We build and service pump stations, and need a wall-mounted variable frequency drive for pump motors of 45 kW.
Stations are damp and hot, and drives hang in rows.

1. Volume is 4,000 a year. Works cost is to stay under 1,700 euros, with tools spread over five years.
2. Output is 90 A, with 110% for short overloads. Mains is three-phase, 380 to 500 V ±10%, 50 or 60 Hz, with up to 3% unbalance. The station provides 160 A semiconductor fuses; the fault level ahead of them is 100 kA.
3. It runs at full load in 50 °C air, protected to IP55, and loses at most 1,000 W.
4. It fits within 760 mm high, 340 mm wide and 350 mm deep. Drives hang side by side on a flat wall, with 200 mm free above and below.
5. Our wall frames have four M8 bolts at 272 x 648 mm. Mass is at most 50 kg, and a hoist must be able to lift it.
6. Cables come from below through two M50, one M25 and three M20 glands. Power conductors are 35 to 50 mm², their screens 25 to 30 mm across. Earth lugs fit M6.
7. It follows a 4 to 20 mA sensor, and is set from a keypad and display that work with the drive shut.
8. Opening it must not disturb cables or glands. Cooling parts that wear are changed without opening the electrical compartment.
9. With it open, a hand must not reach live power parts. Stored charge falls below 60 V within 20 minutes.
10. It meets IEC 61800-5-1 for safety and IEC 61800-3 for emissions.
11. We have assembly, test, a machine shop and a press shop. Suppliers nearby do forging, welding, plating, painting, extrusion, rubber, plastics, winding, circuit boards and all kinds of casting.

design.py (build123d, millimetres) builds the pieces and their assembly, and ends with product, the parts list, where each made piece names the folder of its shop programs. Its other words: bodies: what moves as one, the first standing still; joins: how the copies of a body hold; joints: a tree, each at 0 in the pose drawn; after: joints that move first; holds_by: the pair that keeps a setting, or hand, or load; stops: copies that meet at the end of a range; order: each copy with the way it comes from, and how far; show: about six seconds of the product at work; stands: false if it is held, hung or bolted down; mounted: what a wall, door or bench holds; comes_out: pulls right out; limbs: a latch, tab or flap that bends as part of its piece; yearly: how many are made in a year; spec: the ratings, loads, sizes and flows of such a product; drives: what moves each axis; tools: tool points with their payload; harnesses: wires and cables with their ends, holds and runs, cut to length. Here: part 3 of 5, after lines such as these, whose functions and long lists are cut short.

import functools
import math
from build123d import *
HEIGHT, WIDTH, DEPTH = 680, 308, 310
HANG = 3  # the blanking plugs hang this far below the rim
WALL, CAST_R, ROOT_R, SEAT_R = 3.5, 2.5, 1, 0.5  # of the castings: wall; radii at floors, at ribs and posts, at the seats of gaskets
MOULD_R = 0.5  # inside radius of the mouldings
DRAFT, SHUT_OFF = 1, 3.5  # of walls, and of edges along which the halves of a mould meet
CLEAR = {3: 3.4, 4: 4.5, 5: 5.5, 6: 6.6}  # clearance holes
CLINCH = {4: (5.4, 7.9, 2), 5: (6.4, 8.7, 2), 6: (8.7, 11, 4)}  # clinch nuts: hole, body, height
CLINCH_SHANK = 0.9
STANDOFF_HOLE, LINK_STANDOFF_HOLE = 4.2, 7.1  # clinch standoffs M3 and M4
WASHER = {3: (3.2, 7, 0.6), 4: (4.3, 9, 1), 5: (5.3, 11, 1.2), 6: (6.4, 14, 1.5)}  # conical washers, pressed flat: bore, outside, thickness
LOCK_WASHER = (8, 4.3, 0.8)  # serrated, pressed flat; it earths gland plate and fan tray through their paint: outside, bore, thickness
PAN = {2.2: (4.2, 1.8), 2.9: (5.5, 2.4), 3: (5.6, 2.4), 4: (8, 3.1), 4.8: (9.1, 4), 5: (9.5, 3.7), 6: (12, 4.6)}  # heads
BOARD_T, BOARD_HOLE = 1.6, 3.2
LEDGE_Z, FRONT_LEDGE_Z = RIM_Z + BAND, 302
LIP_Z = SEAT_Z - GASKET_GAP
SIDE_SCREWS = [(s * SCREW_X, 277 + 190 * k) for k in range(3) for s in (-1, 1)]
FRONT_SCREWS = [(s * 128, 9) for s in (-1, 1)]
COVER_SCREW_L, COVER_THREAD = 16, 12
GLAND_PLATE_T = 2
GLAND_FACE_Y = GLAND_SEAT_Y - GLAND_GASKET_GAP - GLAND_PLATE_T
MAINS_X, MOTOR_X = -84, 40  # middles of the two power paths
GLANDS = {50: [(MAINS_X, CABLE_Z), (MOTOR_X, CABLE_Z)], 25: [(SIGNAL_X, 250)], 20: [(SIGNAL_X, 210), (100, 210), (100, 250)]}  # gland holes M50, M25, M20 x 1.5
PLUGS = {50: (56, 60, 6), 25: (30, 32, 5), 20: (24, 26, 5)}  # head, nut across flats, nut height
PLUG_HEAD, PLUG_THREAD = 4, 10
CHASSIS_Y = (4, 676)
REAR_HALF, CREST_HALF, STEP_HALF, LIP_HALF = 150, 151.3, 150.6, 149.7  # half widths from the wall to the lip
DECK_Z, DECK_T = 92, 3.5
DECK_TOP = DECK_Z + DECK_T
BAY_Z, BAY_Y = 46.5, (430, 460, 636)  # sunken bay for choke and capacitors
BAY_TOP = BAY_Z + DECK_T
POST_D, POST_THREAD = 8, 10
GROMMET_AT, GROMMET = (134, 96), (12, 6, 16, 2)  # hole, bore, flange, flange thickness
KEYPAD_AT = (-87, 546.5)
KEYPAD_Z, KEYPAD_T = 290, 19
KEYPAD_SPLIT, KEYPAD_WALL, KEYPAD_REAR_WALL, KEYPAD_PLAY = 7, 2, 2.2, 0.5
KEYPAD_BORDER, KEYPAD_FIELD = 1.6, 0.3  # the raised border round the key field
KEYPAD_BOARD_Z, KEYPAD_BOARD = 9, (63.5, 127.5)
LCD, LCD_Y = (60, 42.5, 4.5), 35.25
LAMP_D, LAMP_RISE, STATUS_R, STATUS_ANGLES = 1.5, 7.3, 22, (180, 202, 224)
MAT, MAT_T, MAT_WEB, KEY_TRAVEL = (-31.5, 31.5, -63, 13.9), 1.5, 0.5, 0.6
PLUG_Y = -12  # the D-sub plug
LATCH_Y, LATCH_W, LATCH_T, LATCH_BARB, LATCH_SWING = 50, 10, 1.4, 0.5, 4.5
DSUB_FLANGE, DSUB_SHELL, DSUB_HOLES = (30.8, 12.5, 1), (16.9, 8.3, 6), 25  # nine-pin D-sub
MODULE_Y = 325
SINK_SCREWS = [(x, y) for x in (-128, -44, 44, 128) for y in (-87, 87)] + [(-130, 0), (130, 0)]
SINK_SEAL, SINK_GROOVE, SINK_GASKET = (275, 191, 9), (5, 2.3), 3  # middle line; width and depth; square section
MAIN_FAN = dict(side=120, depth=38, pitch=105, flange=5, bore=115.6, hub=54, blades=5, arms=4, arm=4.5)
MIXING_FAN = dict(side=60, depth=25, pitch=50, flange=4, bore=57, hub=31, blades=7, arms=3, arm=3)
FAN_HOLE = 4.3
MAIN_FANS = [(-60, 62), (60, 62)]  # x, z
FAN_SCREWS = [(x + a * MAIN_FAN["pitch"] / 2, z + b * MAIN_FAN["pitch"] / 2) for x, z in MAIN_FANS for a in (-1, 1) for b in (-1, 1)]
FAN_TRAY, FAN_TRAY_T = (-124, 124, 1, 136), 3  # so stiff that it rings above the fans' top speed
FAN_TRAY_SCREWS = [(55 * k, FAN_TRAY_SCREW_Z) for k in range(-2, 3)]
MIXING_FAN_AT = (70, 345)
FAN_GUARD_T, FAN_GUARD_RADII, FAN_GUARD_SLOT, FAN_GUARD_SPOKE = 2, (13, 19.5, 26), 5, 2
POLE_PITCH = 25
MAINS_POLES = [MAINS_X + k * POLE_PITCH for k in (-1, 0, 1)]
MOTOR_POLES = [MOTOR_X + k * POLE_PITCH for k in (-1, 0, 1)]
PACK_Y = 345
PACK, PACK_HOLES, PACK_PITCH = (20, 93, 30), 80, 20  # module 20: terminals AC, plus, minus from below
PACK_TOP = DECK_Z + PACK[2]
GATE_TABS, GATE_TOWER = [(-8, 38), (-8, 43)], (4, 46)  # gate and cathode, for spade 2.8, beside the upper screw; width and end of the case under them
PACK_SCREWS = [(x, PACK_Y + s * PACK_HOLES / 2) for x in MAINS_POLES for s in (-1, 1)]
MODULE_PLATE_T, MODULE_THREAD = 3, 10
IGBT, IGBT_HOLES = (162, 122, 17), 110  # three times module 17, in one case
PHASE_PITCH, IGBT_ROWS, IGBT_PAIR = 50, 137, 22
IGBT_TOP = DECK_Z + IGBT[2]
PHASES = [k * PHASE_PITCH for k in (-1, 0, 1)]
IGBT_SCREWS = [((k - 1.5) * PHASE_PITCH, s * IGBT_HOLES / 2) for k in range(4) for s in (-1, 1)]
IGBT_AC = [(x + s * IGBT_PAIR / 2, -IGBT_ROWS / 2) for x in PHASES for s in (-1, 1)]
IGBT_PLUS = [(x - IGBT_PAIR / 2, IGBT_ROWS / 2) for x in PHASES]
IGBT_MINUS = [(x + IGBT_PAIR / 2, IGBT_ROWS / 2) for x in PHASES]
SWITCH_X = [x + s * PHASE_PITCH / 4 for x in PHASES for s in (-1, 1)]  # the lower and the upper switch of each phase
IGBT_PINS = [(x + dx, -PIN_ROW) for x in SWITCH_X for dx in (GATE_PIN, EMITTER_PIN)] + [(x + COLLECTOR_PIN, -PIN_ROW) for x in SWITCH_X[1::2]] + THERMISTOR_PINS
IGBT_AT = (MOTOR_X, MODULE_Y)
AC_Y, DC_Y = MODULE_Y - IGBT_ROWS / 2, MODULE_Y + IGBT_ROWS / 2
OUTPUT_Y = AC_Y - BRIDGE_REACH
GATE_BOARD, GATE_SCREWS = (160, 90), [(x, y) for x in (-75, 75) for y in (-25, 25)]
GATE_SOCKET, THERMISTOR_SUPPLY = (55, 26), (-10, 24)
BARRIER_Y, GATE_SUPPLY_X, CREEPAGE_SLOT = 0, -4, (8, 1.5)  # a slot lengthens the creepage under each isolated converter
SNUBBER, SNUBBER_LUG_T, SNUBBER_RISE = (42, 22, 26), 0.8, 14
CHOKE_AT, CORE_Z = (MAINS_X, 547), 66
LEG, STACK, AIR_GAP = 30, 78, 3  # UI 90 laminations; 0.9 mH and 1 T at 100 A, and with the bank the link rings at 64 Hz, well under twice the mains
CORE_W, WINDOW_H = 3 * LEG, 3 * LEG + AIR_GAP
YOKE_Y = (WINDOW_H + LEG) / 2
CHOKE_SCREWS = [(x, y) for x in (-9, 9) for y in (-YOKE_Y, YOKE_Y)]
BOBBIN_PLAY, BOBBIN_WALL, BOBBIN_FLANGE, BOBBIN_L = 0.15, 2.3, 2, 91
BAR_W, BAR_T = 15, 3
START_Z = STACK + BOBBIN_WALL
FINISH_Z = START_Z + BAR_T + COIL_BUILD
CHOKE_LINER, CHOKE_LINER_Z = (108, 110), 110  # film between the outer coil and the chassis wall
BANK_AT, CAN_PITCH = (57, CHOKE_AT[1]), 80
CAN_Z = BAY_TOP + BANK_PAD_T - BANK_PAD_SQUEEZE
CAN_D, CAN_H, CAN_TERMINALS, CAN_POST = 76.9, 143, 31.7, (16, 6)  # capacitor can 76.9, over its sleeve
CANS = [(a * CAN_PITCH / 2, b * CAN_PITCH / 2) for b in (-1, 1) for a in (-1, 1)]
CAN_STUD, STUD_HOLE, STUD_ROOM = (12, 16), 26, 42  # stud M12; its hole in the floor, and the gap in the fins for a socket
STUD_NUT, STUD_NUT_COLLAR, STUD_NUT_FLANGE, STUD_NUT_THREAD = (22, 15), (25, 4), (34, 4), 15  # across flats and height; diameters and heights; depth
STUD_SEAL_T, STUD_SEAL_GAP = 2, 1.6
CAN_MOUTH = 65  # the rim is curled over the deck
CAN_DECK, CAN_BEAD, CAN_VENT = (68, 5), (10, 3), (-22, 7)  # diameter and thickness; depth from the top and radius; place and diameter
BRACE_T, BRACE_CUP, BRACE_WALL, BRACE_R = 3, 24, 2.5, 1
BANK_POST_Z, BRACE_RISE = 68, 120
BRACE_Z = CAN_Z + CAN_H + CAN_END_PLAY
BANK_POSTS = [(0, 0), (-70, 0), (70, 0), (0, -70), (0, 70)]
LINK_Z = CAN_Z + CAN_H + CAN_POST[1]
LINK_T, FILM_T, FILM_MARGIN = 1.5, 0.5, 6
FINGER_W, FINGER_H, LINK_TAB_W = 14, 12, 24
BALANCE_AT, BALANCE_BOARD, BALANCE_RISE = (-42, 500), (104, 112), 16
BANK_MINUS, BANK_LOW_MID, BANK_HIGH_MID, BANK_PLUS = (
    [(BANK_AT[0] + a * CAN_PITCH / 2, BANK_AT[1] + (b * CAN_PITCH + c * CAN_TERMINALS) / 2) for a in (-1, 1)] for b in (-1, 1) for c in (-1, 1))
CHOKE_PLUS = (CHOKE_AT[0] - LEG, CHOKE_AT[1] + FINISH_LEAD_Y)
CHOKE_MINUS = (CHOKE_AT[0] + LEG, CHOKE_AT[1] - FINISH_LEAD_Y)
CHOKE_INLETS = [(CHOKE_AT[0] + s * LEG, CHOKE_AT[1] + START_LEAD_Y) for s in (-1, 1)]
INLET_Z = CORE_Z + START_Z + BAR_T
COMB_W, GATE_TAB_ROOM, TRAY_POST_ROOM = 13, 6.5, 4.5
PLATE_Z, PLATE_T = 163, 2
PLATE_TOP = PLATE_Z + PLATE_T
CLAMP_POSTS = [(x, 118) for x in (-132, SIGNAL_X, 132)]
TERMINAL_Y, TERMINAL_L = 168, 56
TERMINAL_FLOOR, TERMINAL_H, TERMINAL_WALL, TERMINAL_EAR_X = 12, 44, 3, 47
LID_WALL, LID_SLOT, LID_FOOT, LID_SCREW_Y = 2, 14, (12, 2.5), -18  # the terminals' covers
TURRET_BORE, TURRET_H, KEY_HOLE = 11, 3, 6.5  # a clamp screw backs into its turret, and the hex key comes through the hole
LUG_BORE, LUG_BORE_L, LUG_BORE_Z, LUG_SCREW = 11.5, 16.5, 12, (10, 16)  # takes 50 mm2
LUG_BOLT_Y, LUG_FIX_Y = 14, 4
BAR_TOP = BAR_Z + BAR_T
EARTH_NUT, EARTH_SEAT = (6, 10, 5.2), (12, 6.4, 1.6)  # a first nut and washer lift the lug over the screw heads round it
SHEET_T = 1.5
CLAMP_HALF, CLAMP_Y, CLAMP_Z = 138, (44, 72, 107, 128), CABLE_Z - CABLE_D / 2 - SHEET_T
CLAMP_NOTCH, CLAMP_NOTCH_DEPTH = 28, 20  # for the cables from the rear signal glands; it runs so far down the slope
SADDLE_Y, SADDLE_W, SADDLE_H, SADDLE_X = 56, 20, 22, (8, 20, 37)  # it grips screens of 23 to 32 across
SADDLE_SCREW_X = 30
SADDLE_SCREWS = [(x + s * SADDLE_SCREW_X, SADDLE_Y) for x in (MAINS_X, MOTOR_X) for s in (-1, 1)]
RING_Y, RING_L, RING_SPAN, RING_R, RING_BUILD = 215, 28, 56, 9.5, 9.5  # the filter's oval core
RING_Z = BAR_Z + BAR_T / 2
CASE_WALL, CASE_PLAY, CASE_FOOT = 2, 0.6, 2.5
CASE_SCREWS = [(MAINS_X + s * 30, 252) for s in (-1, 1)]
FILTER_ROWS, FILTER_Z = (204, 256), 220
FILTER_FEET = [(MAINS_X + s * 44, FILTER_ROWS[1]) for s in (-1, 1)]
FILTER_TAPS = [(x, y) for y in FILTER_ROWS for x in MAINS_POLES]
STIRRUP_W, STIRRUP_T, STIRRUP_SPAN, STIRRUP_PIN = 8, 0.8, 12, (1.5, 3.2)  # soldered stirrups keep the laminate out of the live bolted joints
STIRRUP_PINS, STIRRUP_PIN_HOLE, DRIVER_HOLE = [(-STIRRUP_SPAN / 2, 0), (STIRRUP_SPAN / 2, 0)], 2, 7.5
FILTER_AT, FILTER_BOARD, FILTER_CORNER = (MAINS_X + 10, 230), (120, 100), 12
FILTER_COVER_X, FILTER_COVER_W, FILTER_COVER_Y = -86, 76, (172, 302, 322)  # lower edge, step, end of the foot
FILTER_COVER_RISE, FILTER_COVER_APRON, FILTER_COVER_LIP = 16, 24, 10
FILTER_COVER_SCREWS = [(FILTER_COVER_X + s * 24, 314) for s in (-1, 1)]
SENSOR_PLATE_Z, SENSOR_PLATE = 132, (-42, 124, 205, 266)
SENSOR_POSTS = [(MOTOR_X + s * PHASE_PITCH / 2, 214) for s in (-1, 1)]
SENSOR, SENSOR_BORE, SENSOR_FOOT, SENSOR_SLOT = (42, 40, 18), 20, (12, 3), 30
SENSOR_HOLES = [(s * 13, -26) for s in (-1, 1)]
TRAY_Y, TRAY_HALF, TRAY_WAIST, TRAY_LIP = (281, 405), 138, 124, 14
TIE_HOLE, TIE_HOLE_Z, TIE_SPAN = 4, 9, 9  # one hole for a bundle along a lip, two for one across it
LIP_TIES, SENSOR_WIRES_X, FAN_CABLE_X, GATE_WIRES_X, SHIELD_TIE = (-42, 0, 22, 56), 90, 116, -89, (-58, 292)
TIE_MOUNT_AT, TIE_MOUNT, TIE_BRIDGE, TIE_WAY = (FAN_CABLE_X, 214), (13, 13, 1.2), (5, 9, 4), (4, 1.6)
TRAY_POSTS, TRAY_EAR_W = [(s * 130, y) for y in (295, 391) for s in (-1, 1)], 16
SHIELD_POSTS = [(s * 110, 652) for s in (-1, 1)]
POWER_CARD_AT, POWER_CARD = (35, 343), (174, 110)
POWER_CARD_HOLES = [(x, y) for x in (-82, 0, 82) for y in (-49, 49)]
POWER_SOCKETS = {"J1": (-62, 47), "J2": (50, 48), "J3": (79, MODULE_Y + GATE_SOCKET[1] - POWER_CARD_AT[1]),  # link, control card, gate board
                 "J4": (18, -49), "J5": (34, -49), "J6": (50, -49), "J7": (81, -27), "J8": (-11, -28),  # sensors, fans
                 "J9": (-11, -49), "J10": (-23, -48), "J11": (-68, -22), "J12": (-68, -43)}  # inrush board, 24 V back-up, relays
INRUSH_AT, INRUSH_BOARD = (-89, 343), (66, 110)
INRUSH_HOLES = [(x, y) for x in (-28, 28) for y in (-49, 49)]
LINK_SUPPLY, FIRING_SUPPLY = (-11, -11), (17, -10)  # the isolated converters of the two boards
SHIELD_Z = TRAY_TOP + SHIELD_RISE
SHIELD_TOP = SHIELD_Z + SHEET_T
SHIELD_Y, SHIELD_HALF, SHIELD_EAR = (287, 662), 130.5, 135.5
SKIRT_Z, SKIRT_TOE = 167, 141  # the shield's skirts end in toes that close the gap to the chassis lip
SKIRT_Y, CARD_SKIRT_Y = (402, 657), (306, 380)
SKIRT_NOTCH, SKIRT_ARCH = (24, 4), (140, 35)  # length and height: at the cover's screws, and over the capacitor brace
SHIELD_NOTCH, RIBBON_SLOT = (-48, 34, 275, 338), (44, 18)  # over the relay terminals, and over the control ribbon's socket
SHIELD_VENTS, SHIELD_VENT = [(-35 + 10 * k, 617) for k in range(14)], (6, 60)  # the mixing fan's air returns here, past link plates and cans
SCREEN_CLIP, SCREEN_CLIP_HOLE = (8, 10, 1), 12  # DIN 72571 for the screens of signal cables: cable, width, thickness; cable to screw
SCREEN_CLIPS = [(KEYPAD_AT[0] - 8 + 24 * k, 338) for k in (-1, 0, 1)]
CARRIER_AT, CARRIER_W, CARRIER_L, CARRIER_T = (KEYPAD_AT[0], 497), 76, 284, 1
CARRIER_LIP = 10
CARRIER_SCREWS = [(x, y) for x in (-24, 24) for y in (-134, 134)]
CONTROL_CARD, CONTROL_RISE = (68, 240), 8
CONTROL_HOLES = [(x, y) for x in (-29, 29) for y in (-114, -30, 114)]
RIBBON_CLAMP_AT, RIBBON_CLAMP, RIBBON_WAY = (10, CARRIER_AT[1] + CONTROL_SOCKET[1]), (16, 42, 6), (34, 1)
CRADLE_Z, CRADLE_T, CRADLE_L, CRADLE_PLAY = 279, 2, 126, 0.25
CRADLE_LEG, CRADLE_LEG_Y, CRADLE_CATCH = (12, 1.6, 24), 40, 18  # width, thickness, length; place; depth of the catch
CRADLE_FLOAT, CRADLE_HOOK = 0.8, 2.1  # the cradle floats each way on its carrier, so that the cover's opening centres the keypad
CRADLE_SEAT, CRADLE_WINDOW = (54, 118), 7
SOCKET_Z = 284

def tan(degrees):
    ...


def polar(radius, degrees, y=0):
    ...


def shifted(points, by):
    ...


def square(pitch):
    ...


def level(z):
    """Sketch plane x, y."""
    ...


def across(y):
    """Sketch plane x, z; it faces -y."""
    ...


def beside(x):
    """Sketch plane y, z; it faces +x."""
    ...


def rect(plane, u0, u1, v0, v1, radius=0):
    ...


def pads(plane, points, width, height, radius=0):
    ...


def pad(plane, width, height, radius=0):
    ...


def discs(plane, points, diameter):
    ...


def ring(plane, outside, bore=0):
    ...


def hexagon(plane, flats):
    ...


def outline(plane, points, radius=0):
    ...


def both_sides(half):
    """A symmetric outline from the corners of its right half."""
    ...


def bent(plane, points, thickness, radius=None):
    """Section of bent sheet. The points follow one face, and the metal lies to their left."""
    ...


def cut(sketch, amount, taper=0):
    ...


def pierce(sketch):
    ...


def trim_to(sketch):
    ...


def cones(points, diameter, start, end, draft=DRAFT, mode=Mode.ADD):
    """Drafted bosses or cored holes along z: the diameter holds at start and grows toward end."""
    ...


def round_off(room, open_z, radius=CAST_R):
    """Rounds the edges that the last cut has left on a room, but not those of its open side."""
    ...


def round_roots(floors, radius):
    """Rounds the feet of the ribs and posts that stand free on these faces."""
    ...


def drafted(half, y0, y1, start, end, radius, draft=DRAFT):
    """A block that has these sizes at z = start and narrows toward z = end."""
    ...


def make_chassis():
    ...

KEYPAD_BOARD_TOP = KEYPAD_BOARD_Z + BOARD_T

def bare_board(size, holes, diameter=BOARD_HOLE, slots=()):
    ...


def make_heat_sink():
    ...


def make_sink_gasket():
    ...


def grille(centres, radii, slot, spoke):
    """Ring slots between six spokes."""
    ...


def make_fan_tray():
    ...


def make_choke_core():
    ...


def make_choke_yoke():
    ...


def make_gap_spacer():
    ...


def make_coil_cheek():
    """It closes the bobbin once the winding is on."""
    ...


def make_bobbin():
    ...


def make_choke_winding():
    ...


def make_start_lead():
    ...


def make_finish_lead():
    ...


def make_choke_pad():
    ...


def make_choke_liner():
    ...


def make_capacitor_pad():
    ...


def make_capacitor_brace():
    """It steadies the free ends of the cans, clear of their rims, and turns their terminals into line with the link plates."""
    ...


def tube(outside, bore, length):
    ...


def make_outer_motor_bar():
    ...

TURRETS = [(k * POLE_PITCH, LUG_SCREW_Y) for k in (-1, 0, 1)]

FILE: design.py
def under_terminal_cover():
    """The room for the terminal base, with an arch for each core, and all that lies behind the cover's cheeks."""
    half, end, crown = 1.5 * POLE_PITCH + LID_WALL, TERMINAL_L / 2, TERMINAL_FLOOR + LUG_BORE_Z + LID_SLOT / 2
    heel, splay = LID_SCREW_Y + LID_FOOT[0] / 2 + 1, 2 * crown * tan(SHUT_OFF)
    with BuildSketch() as arch:
        add(outline(Plane.XY, both_sides([(LID_SLOT / 2 + splay, -crown), (LID_SLOT / 2, crown)])))
        fillet(arch.vertices().group_by(Axis.Y)[-1], LID_SLOT / 2 - 1)
    with BuildPart() as room:
        add(drafted(half, -end, 2 * end, TERMINAL_H, 0, MOULD_R, -DRAFT))
        fillet(room.edges().group_by(Axis.Z)[-1], 0.8 * MOULD_R)
        cones(TURRETS, TURRET_BORE, TERMINAL_H + TURRET_H, TERMINAL_H, 3 * DRAFT)
        fillet(room.edges().group_by(Axis.Z)[-1], MOULD_R)
        for x, _ in TURRETS:
            extrude(across(0) * Pos(x, 0) * arch.sketch, HEIGHT)
        cheek = [(heel, 0), (heel + 0.5, 8), (end - 4, TERMINAL_H), (HEIGHT, TERMINAL_H), (HEIGHT, 0)]
        extrude(outline(beside(0), cheek), WIDTH, both=True)
    return room.part


def make_terminal_cover():
    """It keeps fingers off the lugs and holds their screws captive."""
    half, end, top = 1.5 * POLE_PITCH + 2 * LID_WALL, TERMINAL_L / 2, TERMINAL_H + LID_WALL
    with BuildPart() as cover:
        add(drafted(half, -end - LID_WALL, end, top, 0, LID_WALL + MOULD_R, -DRAFT))
        fillet(cover.edges().group_by(Axis.Z)[-1], 3 * MOULD_R)
        cones(TURRETS, TURRET_BORE + 2 * LID_WALL, top + TURRET_H, top, 3 * DRAFT)
        round_roots(cover.faces(), 2 * MOULD_R)
        fillet(cover.edges().group_by(Axis.Z)[-1], 3 * MOULD_R)
        extrude(pads(level(0), [(0, LID_SCREW_Y)], 2 * TERMINAL_EAR_X + LID_FOOT[0], LID_FOOT[0], 4), LID_FOOT[1], taper=DRAFT)
        round_off(cover, 0, MOULD_R)
        add(under_terminal_cover(), mode=Mode.SUBTRACT)
        pierce(discs(level(0), TURRETS, KEY_HOLE))
        pierce(discs(level(0), [(s * TERMINAL_EAR_X, LID_SCREW_Y) for s in (-1, 1)], CLEAR[4]))
    return cover.part


def make_screen_clamp_plate():
    rise, (low, knee, foot, high) = CLAMP_Z - PLATE_TOP, CLAMP_Y
    slope = Plane((0, knee, rise), (1, 0, 0), (0, rise, foot - knee))
    a, b, c, _ = (x + s * CLAMP_NOTCH / 2 for x, _ in GLANDS[20][:2] for s in (-1, 1))
    notched = [(-CLAMP_HALF, low), (a, low), (a, knee), (b, knee), (b, low), (c, low), (c, knee), (CLAMP_HALF, knee)]
    with BuildPart() as plate:
        extrude(bent(beside(0), list(zip(CLAMP_Y, (rise, rise, 0, 0))), SHEET_T), CLAMP_HALF, both=True)
        trim_to(outline(level(0), [*notched, (CLAMP_HALF, high), (-CLAMP_HALF, high)], 3))
        for sides in ((a, b), (c, WIDTH)):
            pierce(rect(slope, *sides, -knee, CLAMP_NOTCH_DEPTH, 3))
        pierce(discs(level(0), CLAMP_POSTS, CLEAR[4]))
        pierce(discs(level(0), SADDLE_SCREWS, CLINCH[4][0]))
    return plate.part


def make_cable_saddle():
    crown, heel, toe = SADDLE_X
    with BuildPart() as saddle:
        extrude(bent(across(0), [(-toe, 0), (-heel, 0), (-crown, SADDLE_H), (crown, SADDLE_H), (heel, 0), (toe, 0)], PLATE_T), SADDLE_W / 2, both=True)
        pierce(discs(level(0), [(-SADDLE_SCREW_X, 0), (SADDLE_SCREW_X, 0)], CLEAR[4] + 0.5))
    return saddle.part


def oval(y, radius):
    with BuildSketch(across(y)) as sketch:
        SlotCenterToCenter(RING_SPAN, 2 * radius)
    return sketch.sketch


def make_filter_core():
    with BuildPart() as core:
        extrude(oval(0, RING_R + RING_BUILD), -RING_L)
        pierce(oval(0, RING_R))
    return core.part


def make_filter_case():
    """A trough for the core, open toward the terminals, with two feet."""
    outer, inner = RING_R + RING_BUILD + CASE_PLAY, RING_R - CASE_PLAY
    back, length, sole = RING_L + CASE_WALL, RING_L + 2 * CASE_WALL, PLATE_TOP - RING_Z
    feet = shifted(CASE_SCREWS, (-MAINS_X, -RING_Y))
    with BuildPart() as case:
        extrude(oval(back, outer + CASE_WALL + 0.4), length, taper=0.6 * DRAFT)
        cut(oval(-CASE_WALL, outer + 0.2), CASE_WALL - length, DRAFT / 2)
        extrude(oval(RING_L, inner + 0.2), length - CASE_WALL, taper=DRAFT / 2)
        fillet(case.edges().filter_by_position(Axis.Y, RING_L - 0.01, RING_L + 0.01), MOULD_R)
        extrude(rect(across(back), feet[0][0] - 7, feet[1][0] + 7, sole, -RING_R), CASE_WALL, taper=DRAFT)
        fillet(case.edges(Select.NEW).group_by(Axis.Y)[0], MOULD_R)
        cut(oval(-CASE_WALL, inner - CASE_WALL + 0.2), -length, DRAFT / 2)
        for x, y in feet:
            extrude(rect(across(back), x - 7, x + 7, sole - 1, sole + CASE_FOOT), back - y - 6, taper=0.6 * DRAFT)
            extrude(outline(beside(x), [(back, sole + 1), (back + CASE_FOOT, sole + 1), (back, sole + 1 + CASE_FOOT)]), 6, both=True)
        split(bisect_by=level(sole))
        cones(feet, CLEAR[4], sole + CASE_FOOT, sole, mode=Mode.SUBTRACT)
    return case.part


def make_filter_stirrup():
    """It hangs by two pins from the filter board, and is screwed to a mains bar through a hole between them."""
    half, shoulder = (STIRRUP_SPAN + STIRRUP_T) / 2, FILTER_Z - BAR_TOP
    edge, pin, tip = STIRRUP_W / 2, STIRRUP_PIN[0] / 2, shoulder + STIRRUP_PIN[1]
    with BuildPart() as stirrup:
        extrude(bent(across(0), both_sides([(-half, tip), (-half, 0)]), STIRRUP_T), edge, both=True)
        trim_to(outline(beside(0), both_sides([(edge, -1), (edge, shoulder), (pin, shoulder), (pin, tip)]), STIRRUP_T / 8))
        pierce(ring(level(0), CLEAR[3]))
    return stirrup.part


def make_filter_board():
    x, y = -FILTER_BOARD[0] / 2, FILTER_BOARD[1] / 2
    feet, taps = (shifted(points, (-FILTER_AT[0], -FILTER_AT[1])) for points in (FILTER_FEET, FILTER_TAPS))
    with BuildPart() as board:
        add(bare_board(FILTER_BOARD, feet, CLEAR[4]))
        pierce(discs(level(0), taps, DRIVER_HOLE))
        pierce(discs(level(0), [pin for tap in taps for pin in shifted(STIRRUP_PINS, tap)], STIRRUP_PIN_HOLE))
        pierce(outline(level(0), [(x, y), (x, y - FILTER_CORNER), (x + FILTER_CORNER, y)]))  # clears a screw channel of the cover
    return board.part


def make_filter_cover():
    """It screens the filter board, and leads the signal cables over it between its lips."""
    (low, knee, high), half, rise = FILTER_COVER_Y, FILTER_COVER_W / 2, FILTER_COVER_RISE
    with BuildPart() as cover:
        extrude(bent(beside(0), [(low, rise - FILTER_COVER_APRON), (low, rise), (knee, rise), (knee, 0), (high, 0)], SHEET_T), half - 3 * SHEET_T, both=True)
        extrude(bent(across(knee - 8), both_sides([(-half, rise + FILTER_COVER_LIP), (-half, rise)]), SHEET_T), knee - low - 16)
        pierce(discs(level(0), shifted(FILTER_COVER_SCREWS, (-FILTER_COVER_X, 0)), CLEAR[4]))
        pierce(discs(level(0), [(k * 2 * TIE_SPAN, y) for k in (-1, 0, 1) for y in (low + 20, knee - 20)], TIE_HOLE))
    return cover.part


SENSOR_SCREWS = [p for x in PHASES for p in shifted(SENSOR_HOLES, (MOTOR_X + x, OUTPUT_Y))]


def make_sensor_plate():
    with BuildPart() as plate:
        extrude(rect(level(0), *SENSOR_PLATE, 3), PLATE_T)
        with BuildSketch() as slots:  # open, so that no steel closes round a phase
            with Locations(*[(MOTOR_X + x, OUTPUT_Y + SENSOR_SLOT / 2) for x in PHASES]):
                SlotCenterToCenter(SENSOR_SLOT, SENSOR_SLOT, rotation=90)
        pierce(slots.sketch)
        pierce(discs(level(0), SENSOR_POSTS, CLEAR[4]))
        pierce(discs(level(0), SENSOR_SCREWS, CLINCH[4][0]))
    return plate.part


# ================================================================ Cards, shield and control unit

def make_gate_board():
    with BuildPart() as board:
        add(bare_board(GATE_BOARD, GATE_SCREWS, slots=[(x + GATE_SUPPLY_X, BARRIER_Y) for x in SWITCH_X] + [THERMISTOR_SUPPLY]))
        pierce(discs(level(0), IGBT_PINS, 1.3))
    return board.part


def make_power_card():
    return bare_board(POWER_CARD, POWER_CARD_HOLES, slots=[LINK_SUPPLY])


def make_inrush_board():
    return bare_board(INRUSH_BOARD, INRUSH_HOLES, slots=[FIRING_SUPPLY])


def make_control_card():
    return bare_board(CONTROL_CARD, CONTROL_HOLES)


CARD_STANDOFFS = shifted(POWER_CARD_HOLES, POWER_CARD_AT) + shifted(INRUSH_HOLES, INRUSH_AT)


def make_card_tray():
    low, high = TRAY_Y
    with BuildPart() as tray:
        extrude(bent(beside(0), [(low, TRAY_LIP), (low, 0), (high, 0), (high, TRAY_LIP)], SHEET_T), TRAY_WAIST, both=True)
        extrude(pads(level(0), [(0, y) for _, y in TRAY_POSTS[::2]], 2 * TRAY_HALF, TRAY_EAR_W, 3), SHEET_T)  # wires pass between the ears
        pierce(discs(level(0), TRAY_POSTS, CLEAR[4]))
        pierce(discs(level(0), CARD_STANDOFFS, STANDOFF_HOLE))
        for y, pairs, singles in ((low, (SENSOR_WIRES_X, FAN_CABLE_X), LIP_TIES), (high, (GATE_WIRES_X,), ())):
            holes = [(x, TIE_HOLE_Z) for x in (*(pair + s * TIE_SPAN / 2 for pair in pairs for s in (-1, 1)), *singles)]
            extrude(discs(across(y), holes, TIE_HOLE), SHEET_T, both=True, mode=Mode.SUBTRACT)
    return tray.part


MIXING_FAN_SCREWS = shifted(square(MIXING_FAN["pitch"]), MIXING_FAN_AT)
SHIELD_NUTS = shifted(CARRIER_SCREWS, CARRIER_AT) + FILTER_COVER_SCREWS + SCREEN_CLIPS + MIXING_FAN_SCREWS  # the fan comes off while the shield stays


def make_shield_plate():
    """Skirts down both sides and the top end keep hands off the link and the cards while the cover is off."""
    (low, high), sole, flat = SHIELD_Y, SKIRT_Z - SHIELD_Z, SHIELD_HALF - 2 * SHEET_T
    hat = both_sides([(-SKIRT_TOE, sole), (-SHIELD_HALF, sole), (-SHIELD_HALF, 0)])
    with BuildPart() as shield:
        extrude(bent(across(SKIRT_Y[1]), hat, SHEET_T), SKIRT_Y[1] - SKIRT_Y[0])
        pierce(pads(beside(0), [(y, sole) for _, y in SIDE_SCREWS[2::2]], SKIRT_NOTCH[0], 2 * SKIRT_NOTCH[1], 0.5))
        cut(pads(beside(0), [(BANK_AT[1], sole)], SKIRT_ARCH[0], 2 * SKIRT_ARCH[1], 3), WIDTH)
        extrude(bent(beside(0), [(low, 0), (high, 0), (high, sole)], SHEET_T), flat, both=True)
        extrude(bent(across(CARD_SKIRT_Y[1]), hat, SHEET_T), CARD_SKIRT_Y[1] - CARD_SKIRT_Y[0])
        extrude(pads(level(0), [(0, y) for _, y in TRAY_POSTS[::2]], 2 * SHIELD_EAR, TRAY_EAR_W, 3), SHEET_T)
        pierce(rect(level(0), *SHIELD_NOTCH, 6))
        pierce(pads(level(0), shifted([POWER_SOCKETS["J2"]], POWER_CARD_AT), *RIBBON_SLOT, 3))
        pierce(discs(level(0), [SHIELD_TIE], TIE_HOLE))
        pierce(pads(level(0), SHIELD_VENTS, *SHIELD_VENT, 2))
        pierce(discs(level(0), [MIXING_FAN_AT], MIXING_FAN["bore"]))
        pierce(discs(level(0), TRAY_POSTS + SHIELD_POSTS, CLEAR[4]))
        pierce(discs(level(0), SHIELD_NUTS, CLINCH[4][0]))
    return shield.part


def make_control_carrier():
    half, high, middle = CARRIER_W / 2, CRADLE_Z - SHIELD_TOP, KEYPAD_AT[1] - CARRIER_AT[1]
    window = round(CRADLE_LEG[0] - 2 * CRADLE_CATCH * tan(SHUT_OFF) + 2 * CRADLE_FLOAT, 1)
    with BuildPart() as carrier:
        extrude(bent(across(0), [(-half, high), (-half, 0), (half, 0), (half, high)], CARRIER_T), CARRIER_L / 2, both=True)
        for s in (-1, 1):
            pierce(rect(beside(0), middle + s * CRADLE_L / 2, s * CARRIER_L, CARRIER_LIP, 2 * high, 3))
            pierce(pads(beside(0), [(middle + s * CRADLE_LEG_Y, high - CRADLE_CATCH + CRADLE_PLAY - CRADLE_WINDOW / 2)], window, CRADLE_WINDOW))
        pierce(discs(level(0), CARRIER_SCREWS, CLEAR[4]))
        pierce(discs(level(0), CONTROL_HOLES, STANDOFF_HOLE))
    return carrier.part


DSUB_SCREWS = [(s * DSUB_HOLES / 2, PLUG_Y) for s in (-1, 1)]


def make_keypad_cradle():
    """It clips over the carrier's walls, seats the keypad, carries its socket and holds it by two latches."""
    width, thick, length = CRADLE_LEG
    wall, seat = CARRIER_W / 2 + CRADLE_FLOAT, KEYPAD_Z - CRADLE_Z
    hook, heel = seat + KEYPAD_WALL, LATCH_Y - LATCH_T - 0.1
    half, end = CRADLE_SEAT[0] / 2, CRADLE_SEAT[1] / 2
    leg = [(wall, 0), (wall - 0.15, -CRADLE_CATCH), (wall - CRADLE_HOOK, -CRADLE_CATCH), (wall - CRADLE_HOOK + 0.1, -CRADLE_CATCH - 1),
           (wall + 0.2, -length), (wall + thick - 0.2, -length), (wall + thick, 0)]
    latch = [(LATCH_Y, CRADLE_T), (LATCH_Y - 0.1, hook - 0.2), (LATCH_Y + 0.1 + LATCH_BARB, hook + LATCH_BARB), (LATCH_Y - 0.4, hook + 3),
             (LATCH_Y - LATCH_T + 0.1, hook + 3), (heel, CRADLE_T)]  # ramps both ways: a pull frees the keypad
    with BuildPart() as clip:
        extrude(outline(across(0), leg), width, both=True)
        trim_to(outline(beside(0), both_sides([(width / 2, 0), (width / 2 - length * tan(SHUT_OFF), -length)])))
    with BuildPart() as arm:
        extrude(outline(beside(0), latch), LATCH_W, both=True)
        trim_to(outline(across(0), both_sides([(LATCH_W / 2, CRADLE_T), (LATCH_W / 2 - KEYPAD_T * tan(SHUT_OFF), CRADLE_T + KEYPAD_T)])))
    with BuildPart() as cradle:
        extrude(pad(level(0), 2 * (wall + thick), CRADLE_L, 2), CRADLE_T)
        add(drafted(half, -end, end, CRADLE_T, seat, 3))
        add(drafted(half - CRADLE_T, CRADLE_T - end, end - CRADLE_T, CRADLE_T, seat, 1, -DRAFT), mode=Mode.SUBTRACT)
        cones(DSUB_SCREWS, 6, SOCKET_Z - CRADLE_Z, CRADLE_T)
        rim, floor = cradle.faces().filter_by(Axis.Z).group_by(Axis.Z)[1].sort_by(SortBy.AREA)
        fillet(rim.inner_wires()[0].edges() + floor.edges(), MOULD_R)
        pierce(pads(level(0), [(0, PLUG_Y)], DSUB_SHELL[0] + 1.5, DSUB_SHELL[1] + 3, 1))
        cones(DSUB_SCREWS, 2.3, 0, SOCKET_Z - CRADLE_Z, mode=Mode.SUBTRACT)
        for s in (-1, 1):
            cut(rect(level(0), -LATCH_W / 2 - 0.5, LATCH_W / 2 + 0.5, s * LATCH_Y, s * (LATCH_Y + 3)), CRADLE_T)
            add(arm.part, rotation=(0, 0, 90 - 90 * s))
            fillet(cradle.edges().sort_by_distance((0, s * heel, CRADLE_T))[0], MOULD_R)
            for y in (-CRADLE_LEG_Y, CRADLE_LEG_Y):
                cut(rect(level(0), s * (wall - 2 * CRADLE_HOOK), s * wall, y - width / 2 - 0.5, y + width / 2 + 0.5), CRADLE_T)
                with Locations((0, y)):
                    add(clip.part, rotation=(0, 0, 90 - 90 * s))
    return cradle.part

# ================================================================ Bought units

def fan_frame(side, depth, pitch, flange, bore, hub, blades, arms, arm):
    """The outlet face lies on z = 0; air flows toward -z."""
    with BuildPart() as frame:
        for z in (0, depth - flange):
            extrude(pad(level(z), side, side, (side - pitch) * 0.4), flange)
        extrude(ring(level(0), side - 0.4), depth)
        pierce(ring(level(0), bore))
        with BuildSketch():
            Circle(hub / 2)
            with PolarLocations((bore + hub) / 4, arms, -90):
                Rectangle((bore - hub) / 2 + 1, 4)
        extrude(amount=arm)
        pierce(discs(level(0), square(pitch), FAN_HOLE))
    return frame.part


def fan_rotor(side, depth, pitch, flange, bore, hub, blades, arms, arm):
    low, high = arm + 0.4, depth - 0.5
    tip = bore / 2 - 0.012 * side - 0.1
    with BuildPart() as blade:
        for r, lean in ((hub / 2 - 0.6, 48), (tip + 2, 28)):
            c, s = polar(1, lean)
            half = (high - low - 0.8) / s * 0.47
            with BuildSketch(Plane((r, 0, (low + high) / 2), (0, c, s), (1, 0, 0))):
                with BuildLine():
                    ThreePointArc((-half, 0), (0, half * 0.14 + 0.5 + side / 150), (half, 0))
                    ThreePointArc((half, 0), (0, half * 0.14), (-half, 0))
                make_face()
        loft()
        extrude(ring(level(low), 2 * tip), high - low, mode=Mode.INTERSECT)
    with BuildPart() as rotor:
        extrude(ring(level(low), hub), high - low)
        fillet(rotor.edges().group_by(Axis.Z)[-1], hub * 0.04)
        for k in range(blades):
            add(blade.part.rotate(Axis.Z, 360 / blades * k))
    return rotor.part


def make_fan_guard():
    side, pitch = MIXING_FAN["side"], MIXING_FAN["pitch"]
    with BuildPart() as guard:
        extrude(pad(level(0), side, side, (side - pitch) * 0.4), FAN_GUARD_T)
        pierce(grille([(0, 0)], FAN_GUARD_RADII, FAN_GUARD_SLOT, FAN_GUARD_SPOKE))
        pierce(discs(level(0), square(pitch), CLEAR[4]))
    return guard.part


PACK_TERMINALS = [(0, k * PACK_PITCH) for k in (-1, 0, 1)]


def make_rectifier_plate():
    with BuildPart() as plate:
        extrude(pad(level(0), *PACK[:2], 2), MODULE_PLATE_T)
        pierce(discs(level(0), [(0, -PACK_HOLES / 2), (0, PACK_HOLES / 2)], 6.3))
    return plate.part


def make_rectifier_case():
    with BuildPart() as case:
        extrude(pad(level(MODULE_PLATE_T), PACK[0], PACK_HOLES - 13, 1), PACK[2] - MODULE_PLATE_T - 6)
        extrude(rect(level(MODULE_PLATE_T), -PACK[0] / 2, GATE_TOWER[0] - PACK[0] / 2, 0, GATE_TOWER[1], 1), PACK[2] - MODULE_PLATE_T - 6)
        extrude(pads(level(PACK[2] - 6), PACK_TERMINALS, PACK[0] - 2, 15, 1), 5)
        cut(discs(level(PACK[2]), PACK_TERMINALS, 5), -MODULE_THREAD - 2)
    return case.part


def module_terminal(width, thread):
    with BuildPart() as terminal:
        extrude(pad(level(0), width, width - 1), -1)
        pierce(ring(level(0), CLEAR[thread]))
    return terminal.part


def make_gate_tabs():
    with BuildPart() as tabs:
        extrude(pads(level(0), GATE_TABS, 2.8, 0.8), -6)
    return tabs.part


IGBT_TERMINALS = IGBT_AC + IGBT_PLUS + IGBT_MINUS


def make_igbt_plate():
    with BuildPart() as plate:
        extrude(pad(level(0), *IGBT[:2], 3), MODULE_PLATE_T)
        pierce(discs(level(0), IGBT_SCREWS, CLEAR[5]))
    return plate.part


def make_igbt_case():
    with BuildPart() as case:
        extrude(pad(level(MODULE_PLATE_T), IGBT[0], IGBT_HOLES - 14, 2), IGBT[2] - MODULE_PLATE_T - 3)
        extrude(pads(level(MODULE_PLATE_T), [(x, s * (IGBT_ROWS / 2 - 7)) for x in PHASES for s in (-1, 1)], 37, 28, 2), IGBT[2] - MODULE_PLATE_T - 1)
        extrude(discs(level(IGBT[2]), GATE_SCREWS, 7), -3)
        cut(discs(level(IGBT[2]), IGBT_TERMINALS, 6), -MODULE_THREAD)
        cut(discs(level(IGBT[2]), GATE_SCREWS, 2.3), -MODULE_THREAD)
    return case.part


def make_snubber_body():
    with BuildPart() as body:
        extrude(rect(level(SNUBBER_RISE), -SNUBBER[0] / 2, SNUBBER[0] / 2, -10 - SNUBBER[1], -10, 1), SNUBBER[2])
    return body.part


def make_snubber_lugs():
    with BuildPart() as lugs:
        for x in (-IGBT_PAIR / 2, IGBT_PAIR / 2):
            extrude(bent(beside(x), [(-10, SNUBBER_RISE + 8), (-10, 0), (7, 0)], SNUBBER_LUG_T), FINGER_W / 2, both=True)
            pierce(discs(level(0), [(x, 0)], CLEAR[6]))
    return lugs.part


CAN_POSTS = [(0, -CAN_TERMINALS / 2), (0, CAN_TERMINALS / 2)]


def make_capacitor_can():
    with BuildPart() as can:
        extrude(ring(level(0), CAN_D), CAN_H)
        fillet(can.edges().filter_by(GeomType.CIRCLE), 2)
        extrude(ring(level(0), CAN_STUD[0]), -CAN_STUD[1])
        with Locations((0, 0, CAN_H - CAN_BEAD[0])):
            Torus(CAN_D / 2 + CAN_BEAD[1] / 2, CAN_BEAD[1], mode=Mode.SUBTRACT)
        cut(ring(level(CAN_H), CAN_MOUTH), -CAN_POST[1])
        cut(ring(level(CAN_H - CAN_POST[1]), CAN_DECK[0]), CAN_DECK[1])
    return can.part


def make_capacitor_deck():
    """It closes the can and carries the terminals and the safety vent."""
    with BuildPart() as deck:
        extrude(ring(level(0), CAN_DECK[0]), CAN_DECK[1])
        cut(discs(level(CAN_DECK[1]), [(CAN_VENT[0], 0)], CAN_VENT[1]), -2)
        pierce(discs(level(0), CAN_POSTS, CAN_POST[0]))
    return deck.part


def make_capacitor_terminals():
    with BuildPart() as posts:
        extrude(discs(level(CAN_H), CAN_POSTS, CAN_POST[0]), CAN_POST[1], both=True)
        cut(discs(level(CAN_H + CAN_POST[1]), CAN_POSTS, 6), -MODULE_THREAD)
    return posts.part


def make_stud_nut():
    """Closed, so that the live stud is covered in the air channel; its collar lines the hole in the floor."""
    with BuildPart() as cap_nut:
        extrude(hexagon(level(0), STUD_NUT[0]), -STUD_NUT[1])
        extrude(ring(level(0), STUD_NUT_FLANGE[0]), -STUD_NUT_FLANGE[1])
        extrude(ring(level(0), STUD_NUT_COLLAR[0]), STUD_NUT_COLLAR[1])
        cut(ring(level(STUD_NUT_COLLAR[1]), CAN_STUD[0]), -STUD_NUT_THREAD)
    return cap_nut.part


def make_current_sensor():
    with BuildPart() as sensor:
        extrude(pad(level(0), *SENSOR[:2], 3), SENSOR[2])
        extrude(rect(level(0), 2 - SENSOR[0] / 2, SENSOR[0] / 2 - 2, -SENSOR[1] / 2 - SENSOR_FOOT[0], 0, 2), SENSOR_FOOT[1])
        pierce(ring(level(0), SENSOR_BORE))
        pierce(discs(level(0), SENSOR_HOLES, CLEAR[4]))
        cut(pads(across(SENSOR[1] / 2), [(0, SENSOR[2] - 6)], 12.6, 6), 7)  # four-pin socket
    return sensor.part


def make_lcd():
    with BuildPart() as lcd:
        extrude(pad(level(0), *LCD[:2]), LCD[2])
    return lcd.part


def d_shape(z, grow):
    w, h = DSUB_SHELL[0] / 2 + grow, DSUB_SHELL[1] / 2 + grow
    return outline(level(z), both_sides([(w - 2 * h * tan(10), -h), (w, h)]), 2 + grow)


DSUB_PINS = [(2.77 * (2 - k), 1.42) for k in range(5)] + [(2.77 * (1.5 - k), -1.42) for k in range(4)]  # from pin 1, at the upper right of the socket's face


def make_dsub_plug():
    """It hangs under the board, whose rear face is z = 0."""
    flange = SOCKET_Z + DSUB_FLANGE[2] + DSUB_SHELL[2] + 0.5 - KEYPAD_Z - KEYPAD_BOARD_Z
    with BuildPart() as plug:
        extrude(pad(level(0), DSUB_SHELL[0] + 2, DSUB_SHELL[1] + 2, 1), flange)
        extrude(pad(level(flange), *DSUB_FLANGE[:2], 1), DSUB_FLANGE[2])
        extrude(d_shape(flange, 0.5), -DSUB_SHELL[2])
        cut(d_shape(flange, 0), -DSUB_SHELL[2])
        extrude(discs(level(flange), DSUB_PINS, 1), 1 - DSUB_SHELL[2])
    return plug.part


def make_dsub_socket():
    with BuildPart() as socket:
        extrude(pad(level(0), *DSUB_FLANGE[:2], 1), DSUB_FLANGE[2])
        extrude(d_shape(DSUB_FLANGE[2], -0.2), DSUB_SHELL[2])
        extrude(pad(level(0), DSUB_SHELL[0], DSUB_SHELL[1] + 2, 1), -9)
        cut(discs(level(DSUB_FLANGE[2]), DSUB_PINS, 1), DSUB_SHELL[2])
        pierce(discs(level(0), shifted(DSUB_SCREWS, (0, -PLUG_Y)), BOARD_HOLE))
    return socket.part


def make_grommet():
    hole, bore, flange, lip = GROMMET
    with BuildPart() as grommet:
        for z in (-lip, DECK_T):
            extrude(ring(level(z), flange), lip)
        fillet(grommet.edges().filter_by(GeomType.CIRCLE), 0.4 * lip)
        extrude(ring(level(0), hole), DECK_T)
        pierce(ring(level(0), bore))
    return grommet.part


def make_ribbon_clamp():
    with BuildPart() as clamp:
        extrude(pad(level(0), *RIBBON_CLAMP[:2], 1.5), RIBBON_CLAMP[2])
        pierce(pads(beside(0), [(0, RIBBON_CLAMP[2] / 2)], *RIBBON_WAY))
    return clamp.part


def make_screen_clip():
    cable, width, thick = SCREEN_CLIP
    near, far, crown = SCREEN_CLIP_HOLE - cable / 2, SCREEN_CLIP_HOLE + cable / 2, cable - 0.5
    with BuildPart() as clip:
        extrude(bent(across(0), [(-width / 2, 0), (near, 0), (near, crown), (far, crown), (far, 2)], thick, 3), width / 2, both=True)
        pierce(ring(level(0), 4.8))
    return clip.part


def make_tie_mount():
    with BuildPart() as mount:
        extrude(pad(level(0), *TIE_MOUNT[:2], 1), TIE_MOUNT[2])
        extrude(pad(level(0), *TIE_BRIDGE[:2], 1), TIE_BRIDGE[2])
        pierce(pads(beside(0), [(0, TIE_MOUNT[2] + TIE_WAY[1] / 2)], *TIE_WAY))
    return mount.part


def make_light_pipe():
    """It stands on the key mat, and glue seals it in the front shell."""
    return tube(LAMP_D, 0, KEYPAD_T - KEYPAD_FIELD - KEYPAD_BOARD_TOP - MAT_T)


def blanking_plug(thread):
    with BuildPart() as plug:
        extrude(ring(level(0), PLUGS[thread][0]), PLUG_HEAD)
        chamfer(plug.edges().sort_by(Axis.Z)[-1], 1)
        extrude(ring(level(0), thread, thread - 6), -PLUG_THREAD)
        cut(pad(level(PLUG_HEAD), thread * 0.6, 2), -2)
    return plug.part


# ================================================================ Fasteners

def shank(d, length, point=None):
    """Half section of a screw's shank, from the axis at its tip up to the head."""
    long, thin = point or (0.12 * d, 0.38 * d)
    return [(0, -length), (thin, -length), (d / 2, long - length), (d / 2, 0)]


@functools.cache
def pan_screw(d, length, tapping=False):
    head, high = PAN[d]
    with BuildPart() as screw:
        revolve(outline(Plane.XZ, [*shank(d, length, tapping and (0.8 * d, 0.1 * d)), (head / 2, 0), (head / 2, high), (0, high)]), Axis.Z)
        fillet(screw.edges().filter_by(GeomType.CIRCLE).sort_by(Axis.Z)[-1], high * 0.55)
        for size in ((d, d / 5), (d / 5, d)):
            cut(pad(level(high), *size), -high * 0.6)
    return screw.part


@functools.cache
def cap_screw(d, length):
    head, key = {5: (8.5, 4), 6: (10, 5)}[d]
    with BuildPart() as screw:
        revolve(outline(Plane.XZ, [*shank(d, length), (head / 2, 0), (head / 2, d - 0.5), (head / 2 - 0.5, d), (0, d)]), Axis.Z)
        cut(hexagon(level(d), key), -0.55 * d)
    return screw.part


def make_cover_screw():
    """M5 with a collar and a six-lobe socket."""
    collar, head, high = 11, 9, 4
    with BuildPart() as screw:
        revolve(outline(Plane.XZ, [*shank(5, COVER_SCREW_L), (collar / 2, 0), (collar / 2, 0.8), (head / 2, 1.1), (head / 2, high), (0, high)]), Axis.Z)
        fillet(screw.edges().filter_by(GeomType.CIRCLE).sort_by(Axis.Z)[-1], 2)
        with BuildSketch(level(high)):
            Circle(2.25)
            with PolarLocations(2.4, 6):
                Circle(0.8, mode=Mode.SUBTRACT)
        extrude(amount=-2.2, mode=Mode.SUBTRACT)
    return screw.part


def make_clamp_screw():
    d, length = LUG_SCREW
    with BuildPart() as screw:
        revolve(outline(Plane.XZ, [*shank(d, length, (0.6, d / 2 - 0.6)), (0, 0)]), Axis.Z)
        cut(hexagon(level(0), d / 2), -d / 2)
    return screw.part


def nut(d, flats, high):
    with BuildPart() as piece:
        extrude(hexagon(level(0), flats), high)
        pierce(ring(level(0), d))
    return piece.part


def clinch_nut(d):
    hole, body, high = CLINCH[d]
    with BuildPart() as piece:
        extrude(ring(level(0), body, d), high)
        extrude(ring(level(0), hole, d), -CLINCH_SHANK)
    return piece.part


def conical_washer(d):
    bore, outside, thickness = WASHER[d]
    return tube(outside, bore, thickness)


def hex_standoff(length):
    """M4, with a stud 8 long below and a thread above."""
    with BuildPart() as standoff:
        extrude(hexagon(level(0), 7), length)
        extrude(ring(level(0), 4), -8)
        cut(ring(level(length), 4), -POST_THREAD)
    return standoff.part


# ================================================================ Assembly

ON_WALL = Location((0, 0, HANG), (90, 0, 0))
UNDER, BACKWARD, TURNED = (90, 0, 0), (180, 0, 0), (0, 0, 180)  # a piece's z points down, or to the wall; half a turn


def place(point, z, turn=(0, 0, 0)):
    return ON_WALL * Location((*point, z), turn)


def put(piece, points, z, turn=(0, 0, 0)):
    return [place(point, z, turn) * piece for point in points]


def put_under(piece, points, y):
    return [place((x, y), z, UNDER) * piece for x, z in points]


def stacked(piece, seats, lift=0):
    return [copy for points, z in seats for copy in put(piece, points, z + lift)]


ORIGIN = (0, 0)
COILS = shifted([(-LEG, 0), (LEG, 0)], CHOKE_AT)
PACKS = [(x, PACK_Y) for x in MAINS_POLES]
LUGS = [(x, TERMINAL_Y) for x in MAINS_POLES + MOTOR_POLES]
OUTPUTS = [(MOTOR_X + x, OUTPUT_Y) for x in PHASES]
SNUBBERS = [(MOTOR_X + x, DC_Y) for x in PHASES]
LINER_X = WALL - LIP_HALF + (LIP_Z - CHOKE_LINER_Z) * tan(DRAFT)
FAN_GUARD_Z = SHIELD_TOP + MIXING_FAN["depth"]
FAN_OUTLET_Y = CHASSIS_Y[0] + MAIN_FAN["depth"]
COVER_SEATS = [(SIDE_SCREWS, LEDGE_Z), (FRONT_SCREWS, FRONT_LEDGE_Z)]
MODULE_SEATS = [(PACK_SCREWS + shifted(IGBT_SCREWS, IGBT_AT), DECK_Z + MODULE_PLATE_T)]
RECTIFIER_SEATS = [(shifted(PACKS, (0, s * PACK_PITCH)), PACK_TOP + BAR_T) for s in (-1, 1)]
BAR_SEATS = [(shifted(LUGS, (0, LUG_BOLT_Y)), BAR_TOP), (CHOKE_INLETS, INLET_Z + BAR_T)]
LINK_SEATS = [([CHOKE_MINUS, *BANK_MINUS, *BANK_LOW_MID, *BANK_HIGH_MID], LINK_Z + LINK_T), ([CHOKE_PLUS, *BANK_PLUS], LINK_Z + 2 * LINK_T + FILM_T),
              (shifted(IGBT_PLUS + IGBT_MINUS, IGBT_AT), IGBT_TOP + LINK_T + SNUBBER_LUG_T)]
BALANCE_Z, PLUS_POST_L = LINK_Z + BALANCE_RISE, BALANCE_RISE - LINK_T - FILM_T
EARTH_LUG_Z = PLATE_TOP + EARTH_NUT[2] + EARTH_SEAT[2]

if __name__ == "__main__":
    m3, m4, m5, m6 = pan_screw(3, 6), pan_screw(4, 10), pan_screw(5, 12), pan_screw(6, 12)
    short_m4, lock_washer = pan_screw(4, 6), tube(*LOCK_WASHER)
    washer4, washer5, washer6, clinch4, clinch6 = conical_washer(4), conical_washer(5), conical_washer(6), clinch_nut(4), clinch_nut(6)
    small_screw = pan_screw(2.9, 6.5, True)
    finish_lead, outer_bar = make_finish_lead(), make_outer_motor_bar()
    plugs = {d: put_under(blanking_plug(d), GLANDS[d], GLAND_FACE_Y) for d in GLANDS}
    locknuts = {d: put_under(nut(d, *PLUGS[d][1:]), GLANDS[d], GLAND_FACE_Y + GLAND_PLATE_T + PLUGS[d][2]) for d in GLANDS}
    assembly = Compound(children=[
        ON_WALL * make_chassis(),  # Chassis-1
        place((0, MODULE_Y), DECK_Z) * make_heat_sink(),  # Heat sink-1
        place((0, MODULE_Y), DECK_Z - SINK_GROOVE[1]) * make_sink_gasket(),  # Sink gasket-1
        *put(pan_screw(5, 10), shifted(SINK_SCREWS, (0, MODULE_Y)), DECK_TOP),  # Sink screw
        place(GROMMET_AT, DECK_Z) * make_grommet(),  # Fan lead grommet-1

        *put_under(make_fan_tray(), [ORIGIN], CHASSIS_Y[0]),  # Fan tray
        *put_under(fan_frame(**MAIN_FAN), MAIN_FANS, FAN_OUTLET_Y),  # Main fan frame
        *put_under(fan_rotor(**MAIN_FAN), MAIN_FANS, FAN_OUTLET_Y),  # Main fan rotor
        *put_under(pan_screw(4.8, 13, True), FAN_SCREWS, CHASSIS_Y[0] - FAN_TRAY_T),  # Fan screw
        *put_under(lock_washer, FAN_TRAY_SCREWS, CHASSIS_Y[0] - FAN_TRAY_T),  # Fan tray washer
        *put_under(pan_screw(4, 12), FAN_TRAY_SCREWS, CHASSIS_Y[0] - FAN_TRAY_T - LOCK_WASHER[2]),  # Fan tray screw

        place(CHOKE_AT, BAY_TOP) * make_choke_pad(),  # Choke thermal pad-1
        place((LINER_X, CHOKE_AT[1]), CHOKE_LINER_Z, (0, 90 - DRAFT, 0)) * make_choke_liner(),  # Choke liner-1
        place(CHOKE_AT, CORE_Z) * make_choke_core(),  # Choke core-1
        *put(make_choke_yoke(), shifted([CHOKE_AT], (0, YOKE_Y)), CORE_Z),  # Choke yoke
        *put(make_gap_spacer(), shifted(COILS, (0, WINDOW_H / 2)), CORE_Z + STACK / 2, UNDER),  # Gap spacer
        *put(make_bobbin(), COILS, CORE_Z),  # Bobbin
        *put(make_choke_winding(), COILS, CORE_Z),  # Choke winding
        *put(make_coil_cheek(), shifted(COILS, (0, BOBBIN_L / 2)), CORE_Z, UNDER),  # Coil cheek
        *put(make_start_lead(), COILS, CORE_Z + START_Z),  # Start lead
        place(COILS[0], CORE_Z + FINISH_Z) * finish_lead,  # Finish lead-1
        place(COILS[1], CORE_Z + FINISH_Z, TURNED) * finish_lead,  # Finish lead-2
        *put(clinch6, CHOKE_INLETS, CORE_Z + START_Z, BACKWARD),  # Start lead nut
        *put(clinch6, [CHOKE_PLUS, CHOKE_MINUS], LINK_Z - BAR_T, BACKWARD),  # Finish lead nut
        *put(washer5, shifted(CHOKE_SCREWS, CHOKE_AT), CORE_Z + STACK),  # Choke washer
        *put(cap_screw(5, 90), shifted(CHOKE_SCREWS, CHOKE_AT), CORE_Z + STACK + WASHER[5][2]),  # Choke screw

        place(BANK_AT, BAY_TOP) * make_capacitor_pad(),  # Capacitor thermal pad-1
        *put(make_capacitor_can(), shifted(CANS, BANK_AT), CAN_Z),  # Capacitor can
        *put(make_capacitor_deck(), shifted(CANS, BANK_AT), CAN_Z + CAN_H - CAN_POST[1]),  # Capacitor deck
        *put(make_capacitor_terminals(), shifted(CANS, BANK_AT), CAN_Z),  # Capacitor terminals
        *put(hex_standoff(BRACE_RISE), shifted(BANK_POSTS, BANK_AT), BANK_POST_Z),  # Brace standoff
        place(BANK_AT, BRACE_Z, BACKWARD) * make_capacitor_brace(),  # Capacitor brace-1
        *put(washer4, shifted(BANK_POSTS, BANK_AT), BANK_POST_Z + BRACE_RISE + BRACE_T),  # Brace washer
        *put(pan_screw(4, 12), shifted(BANK_POSTS, BANK_AT), BANK_POST_Z + BRACE_RISE + BRACE_T + WASHER[4][2]),  # Brace screw
        *put(tube(STUD_NUT_FLANGE[0], STUD_NUT_COLLAR[0], STUD_SEAL_T), shifted(CANS, BANK_AT), BAY_Z - STUD_SEAL_GAP),  # Capacitor nut seal
        *put(make_stud_nut(), shifted(CANS, BANK_AT), BAY_Z - STUD_SEAL_GAP),  # Capacitor nut

        *put(make_rectifier_plate(), PACKS, DECK_Z),  # Rectifier plate
        *put(make_rectifier_case(), PACKS, DECK_Z),  # Rectifier case
        *put(module_terminal(COMB_W, 5), [point for pack in PACKS for point in shifted(PACK_TERMINALS, pack)], PACK_TOP),  # Rectifier terminal
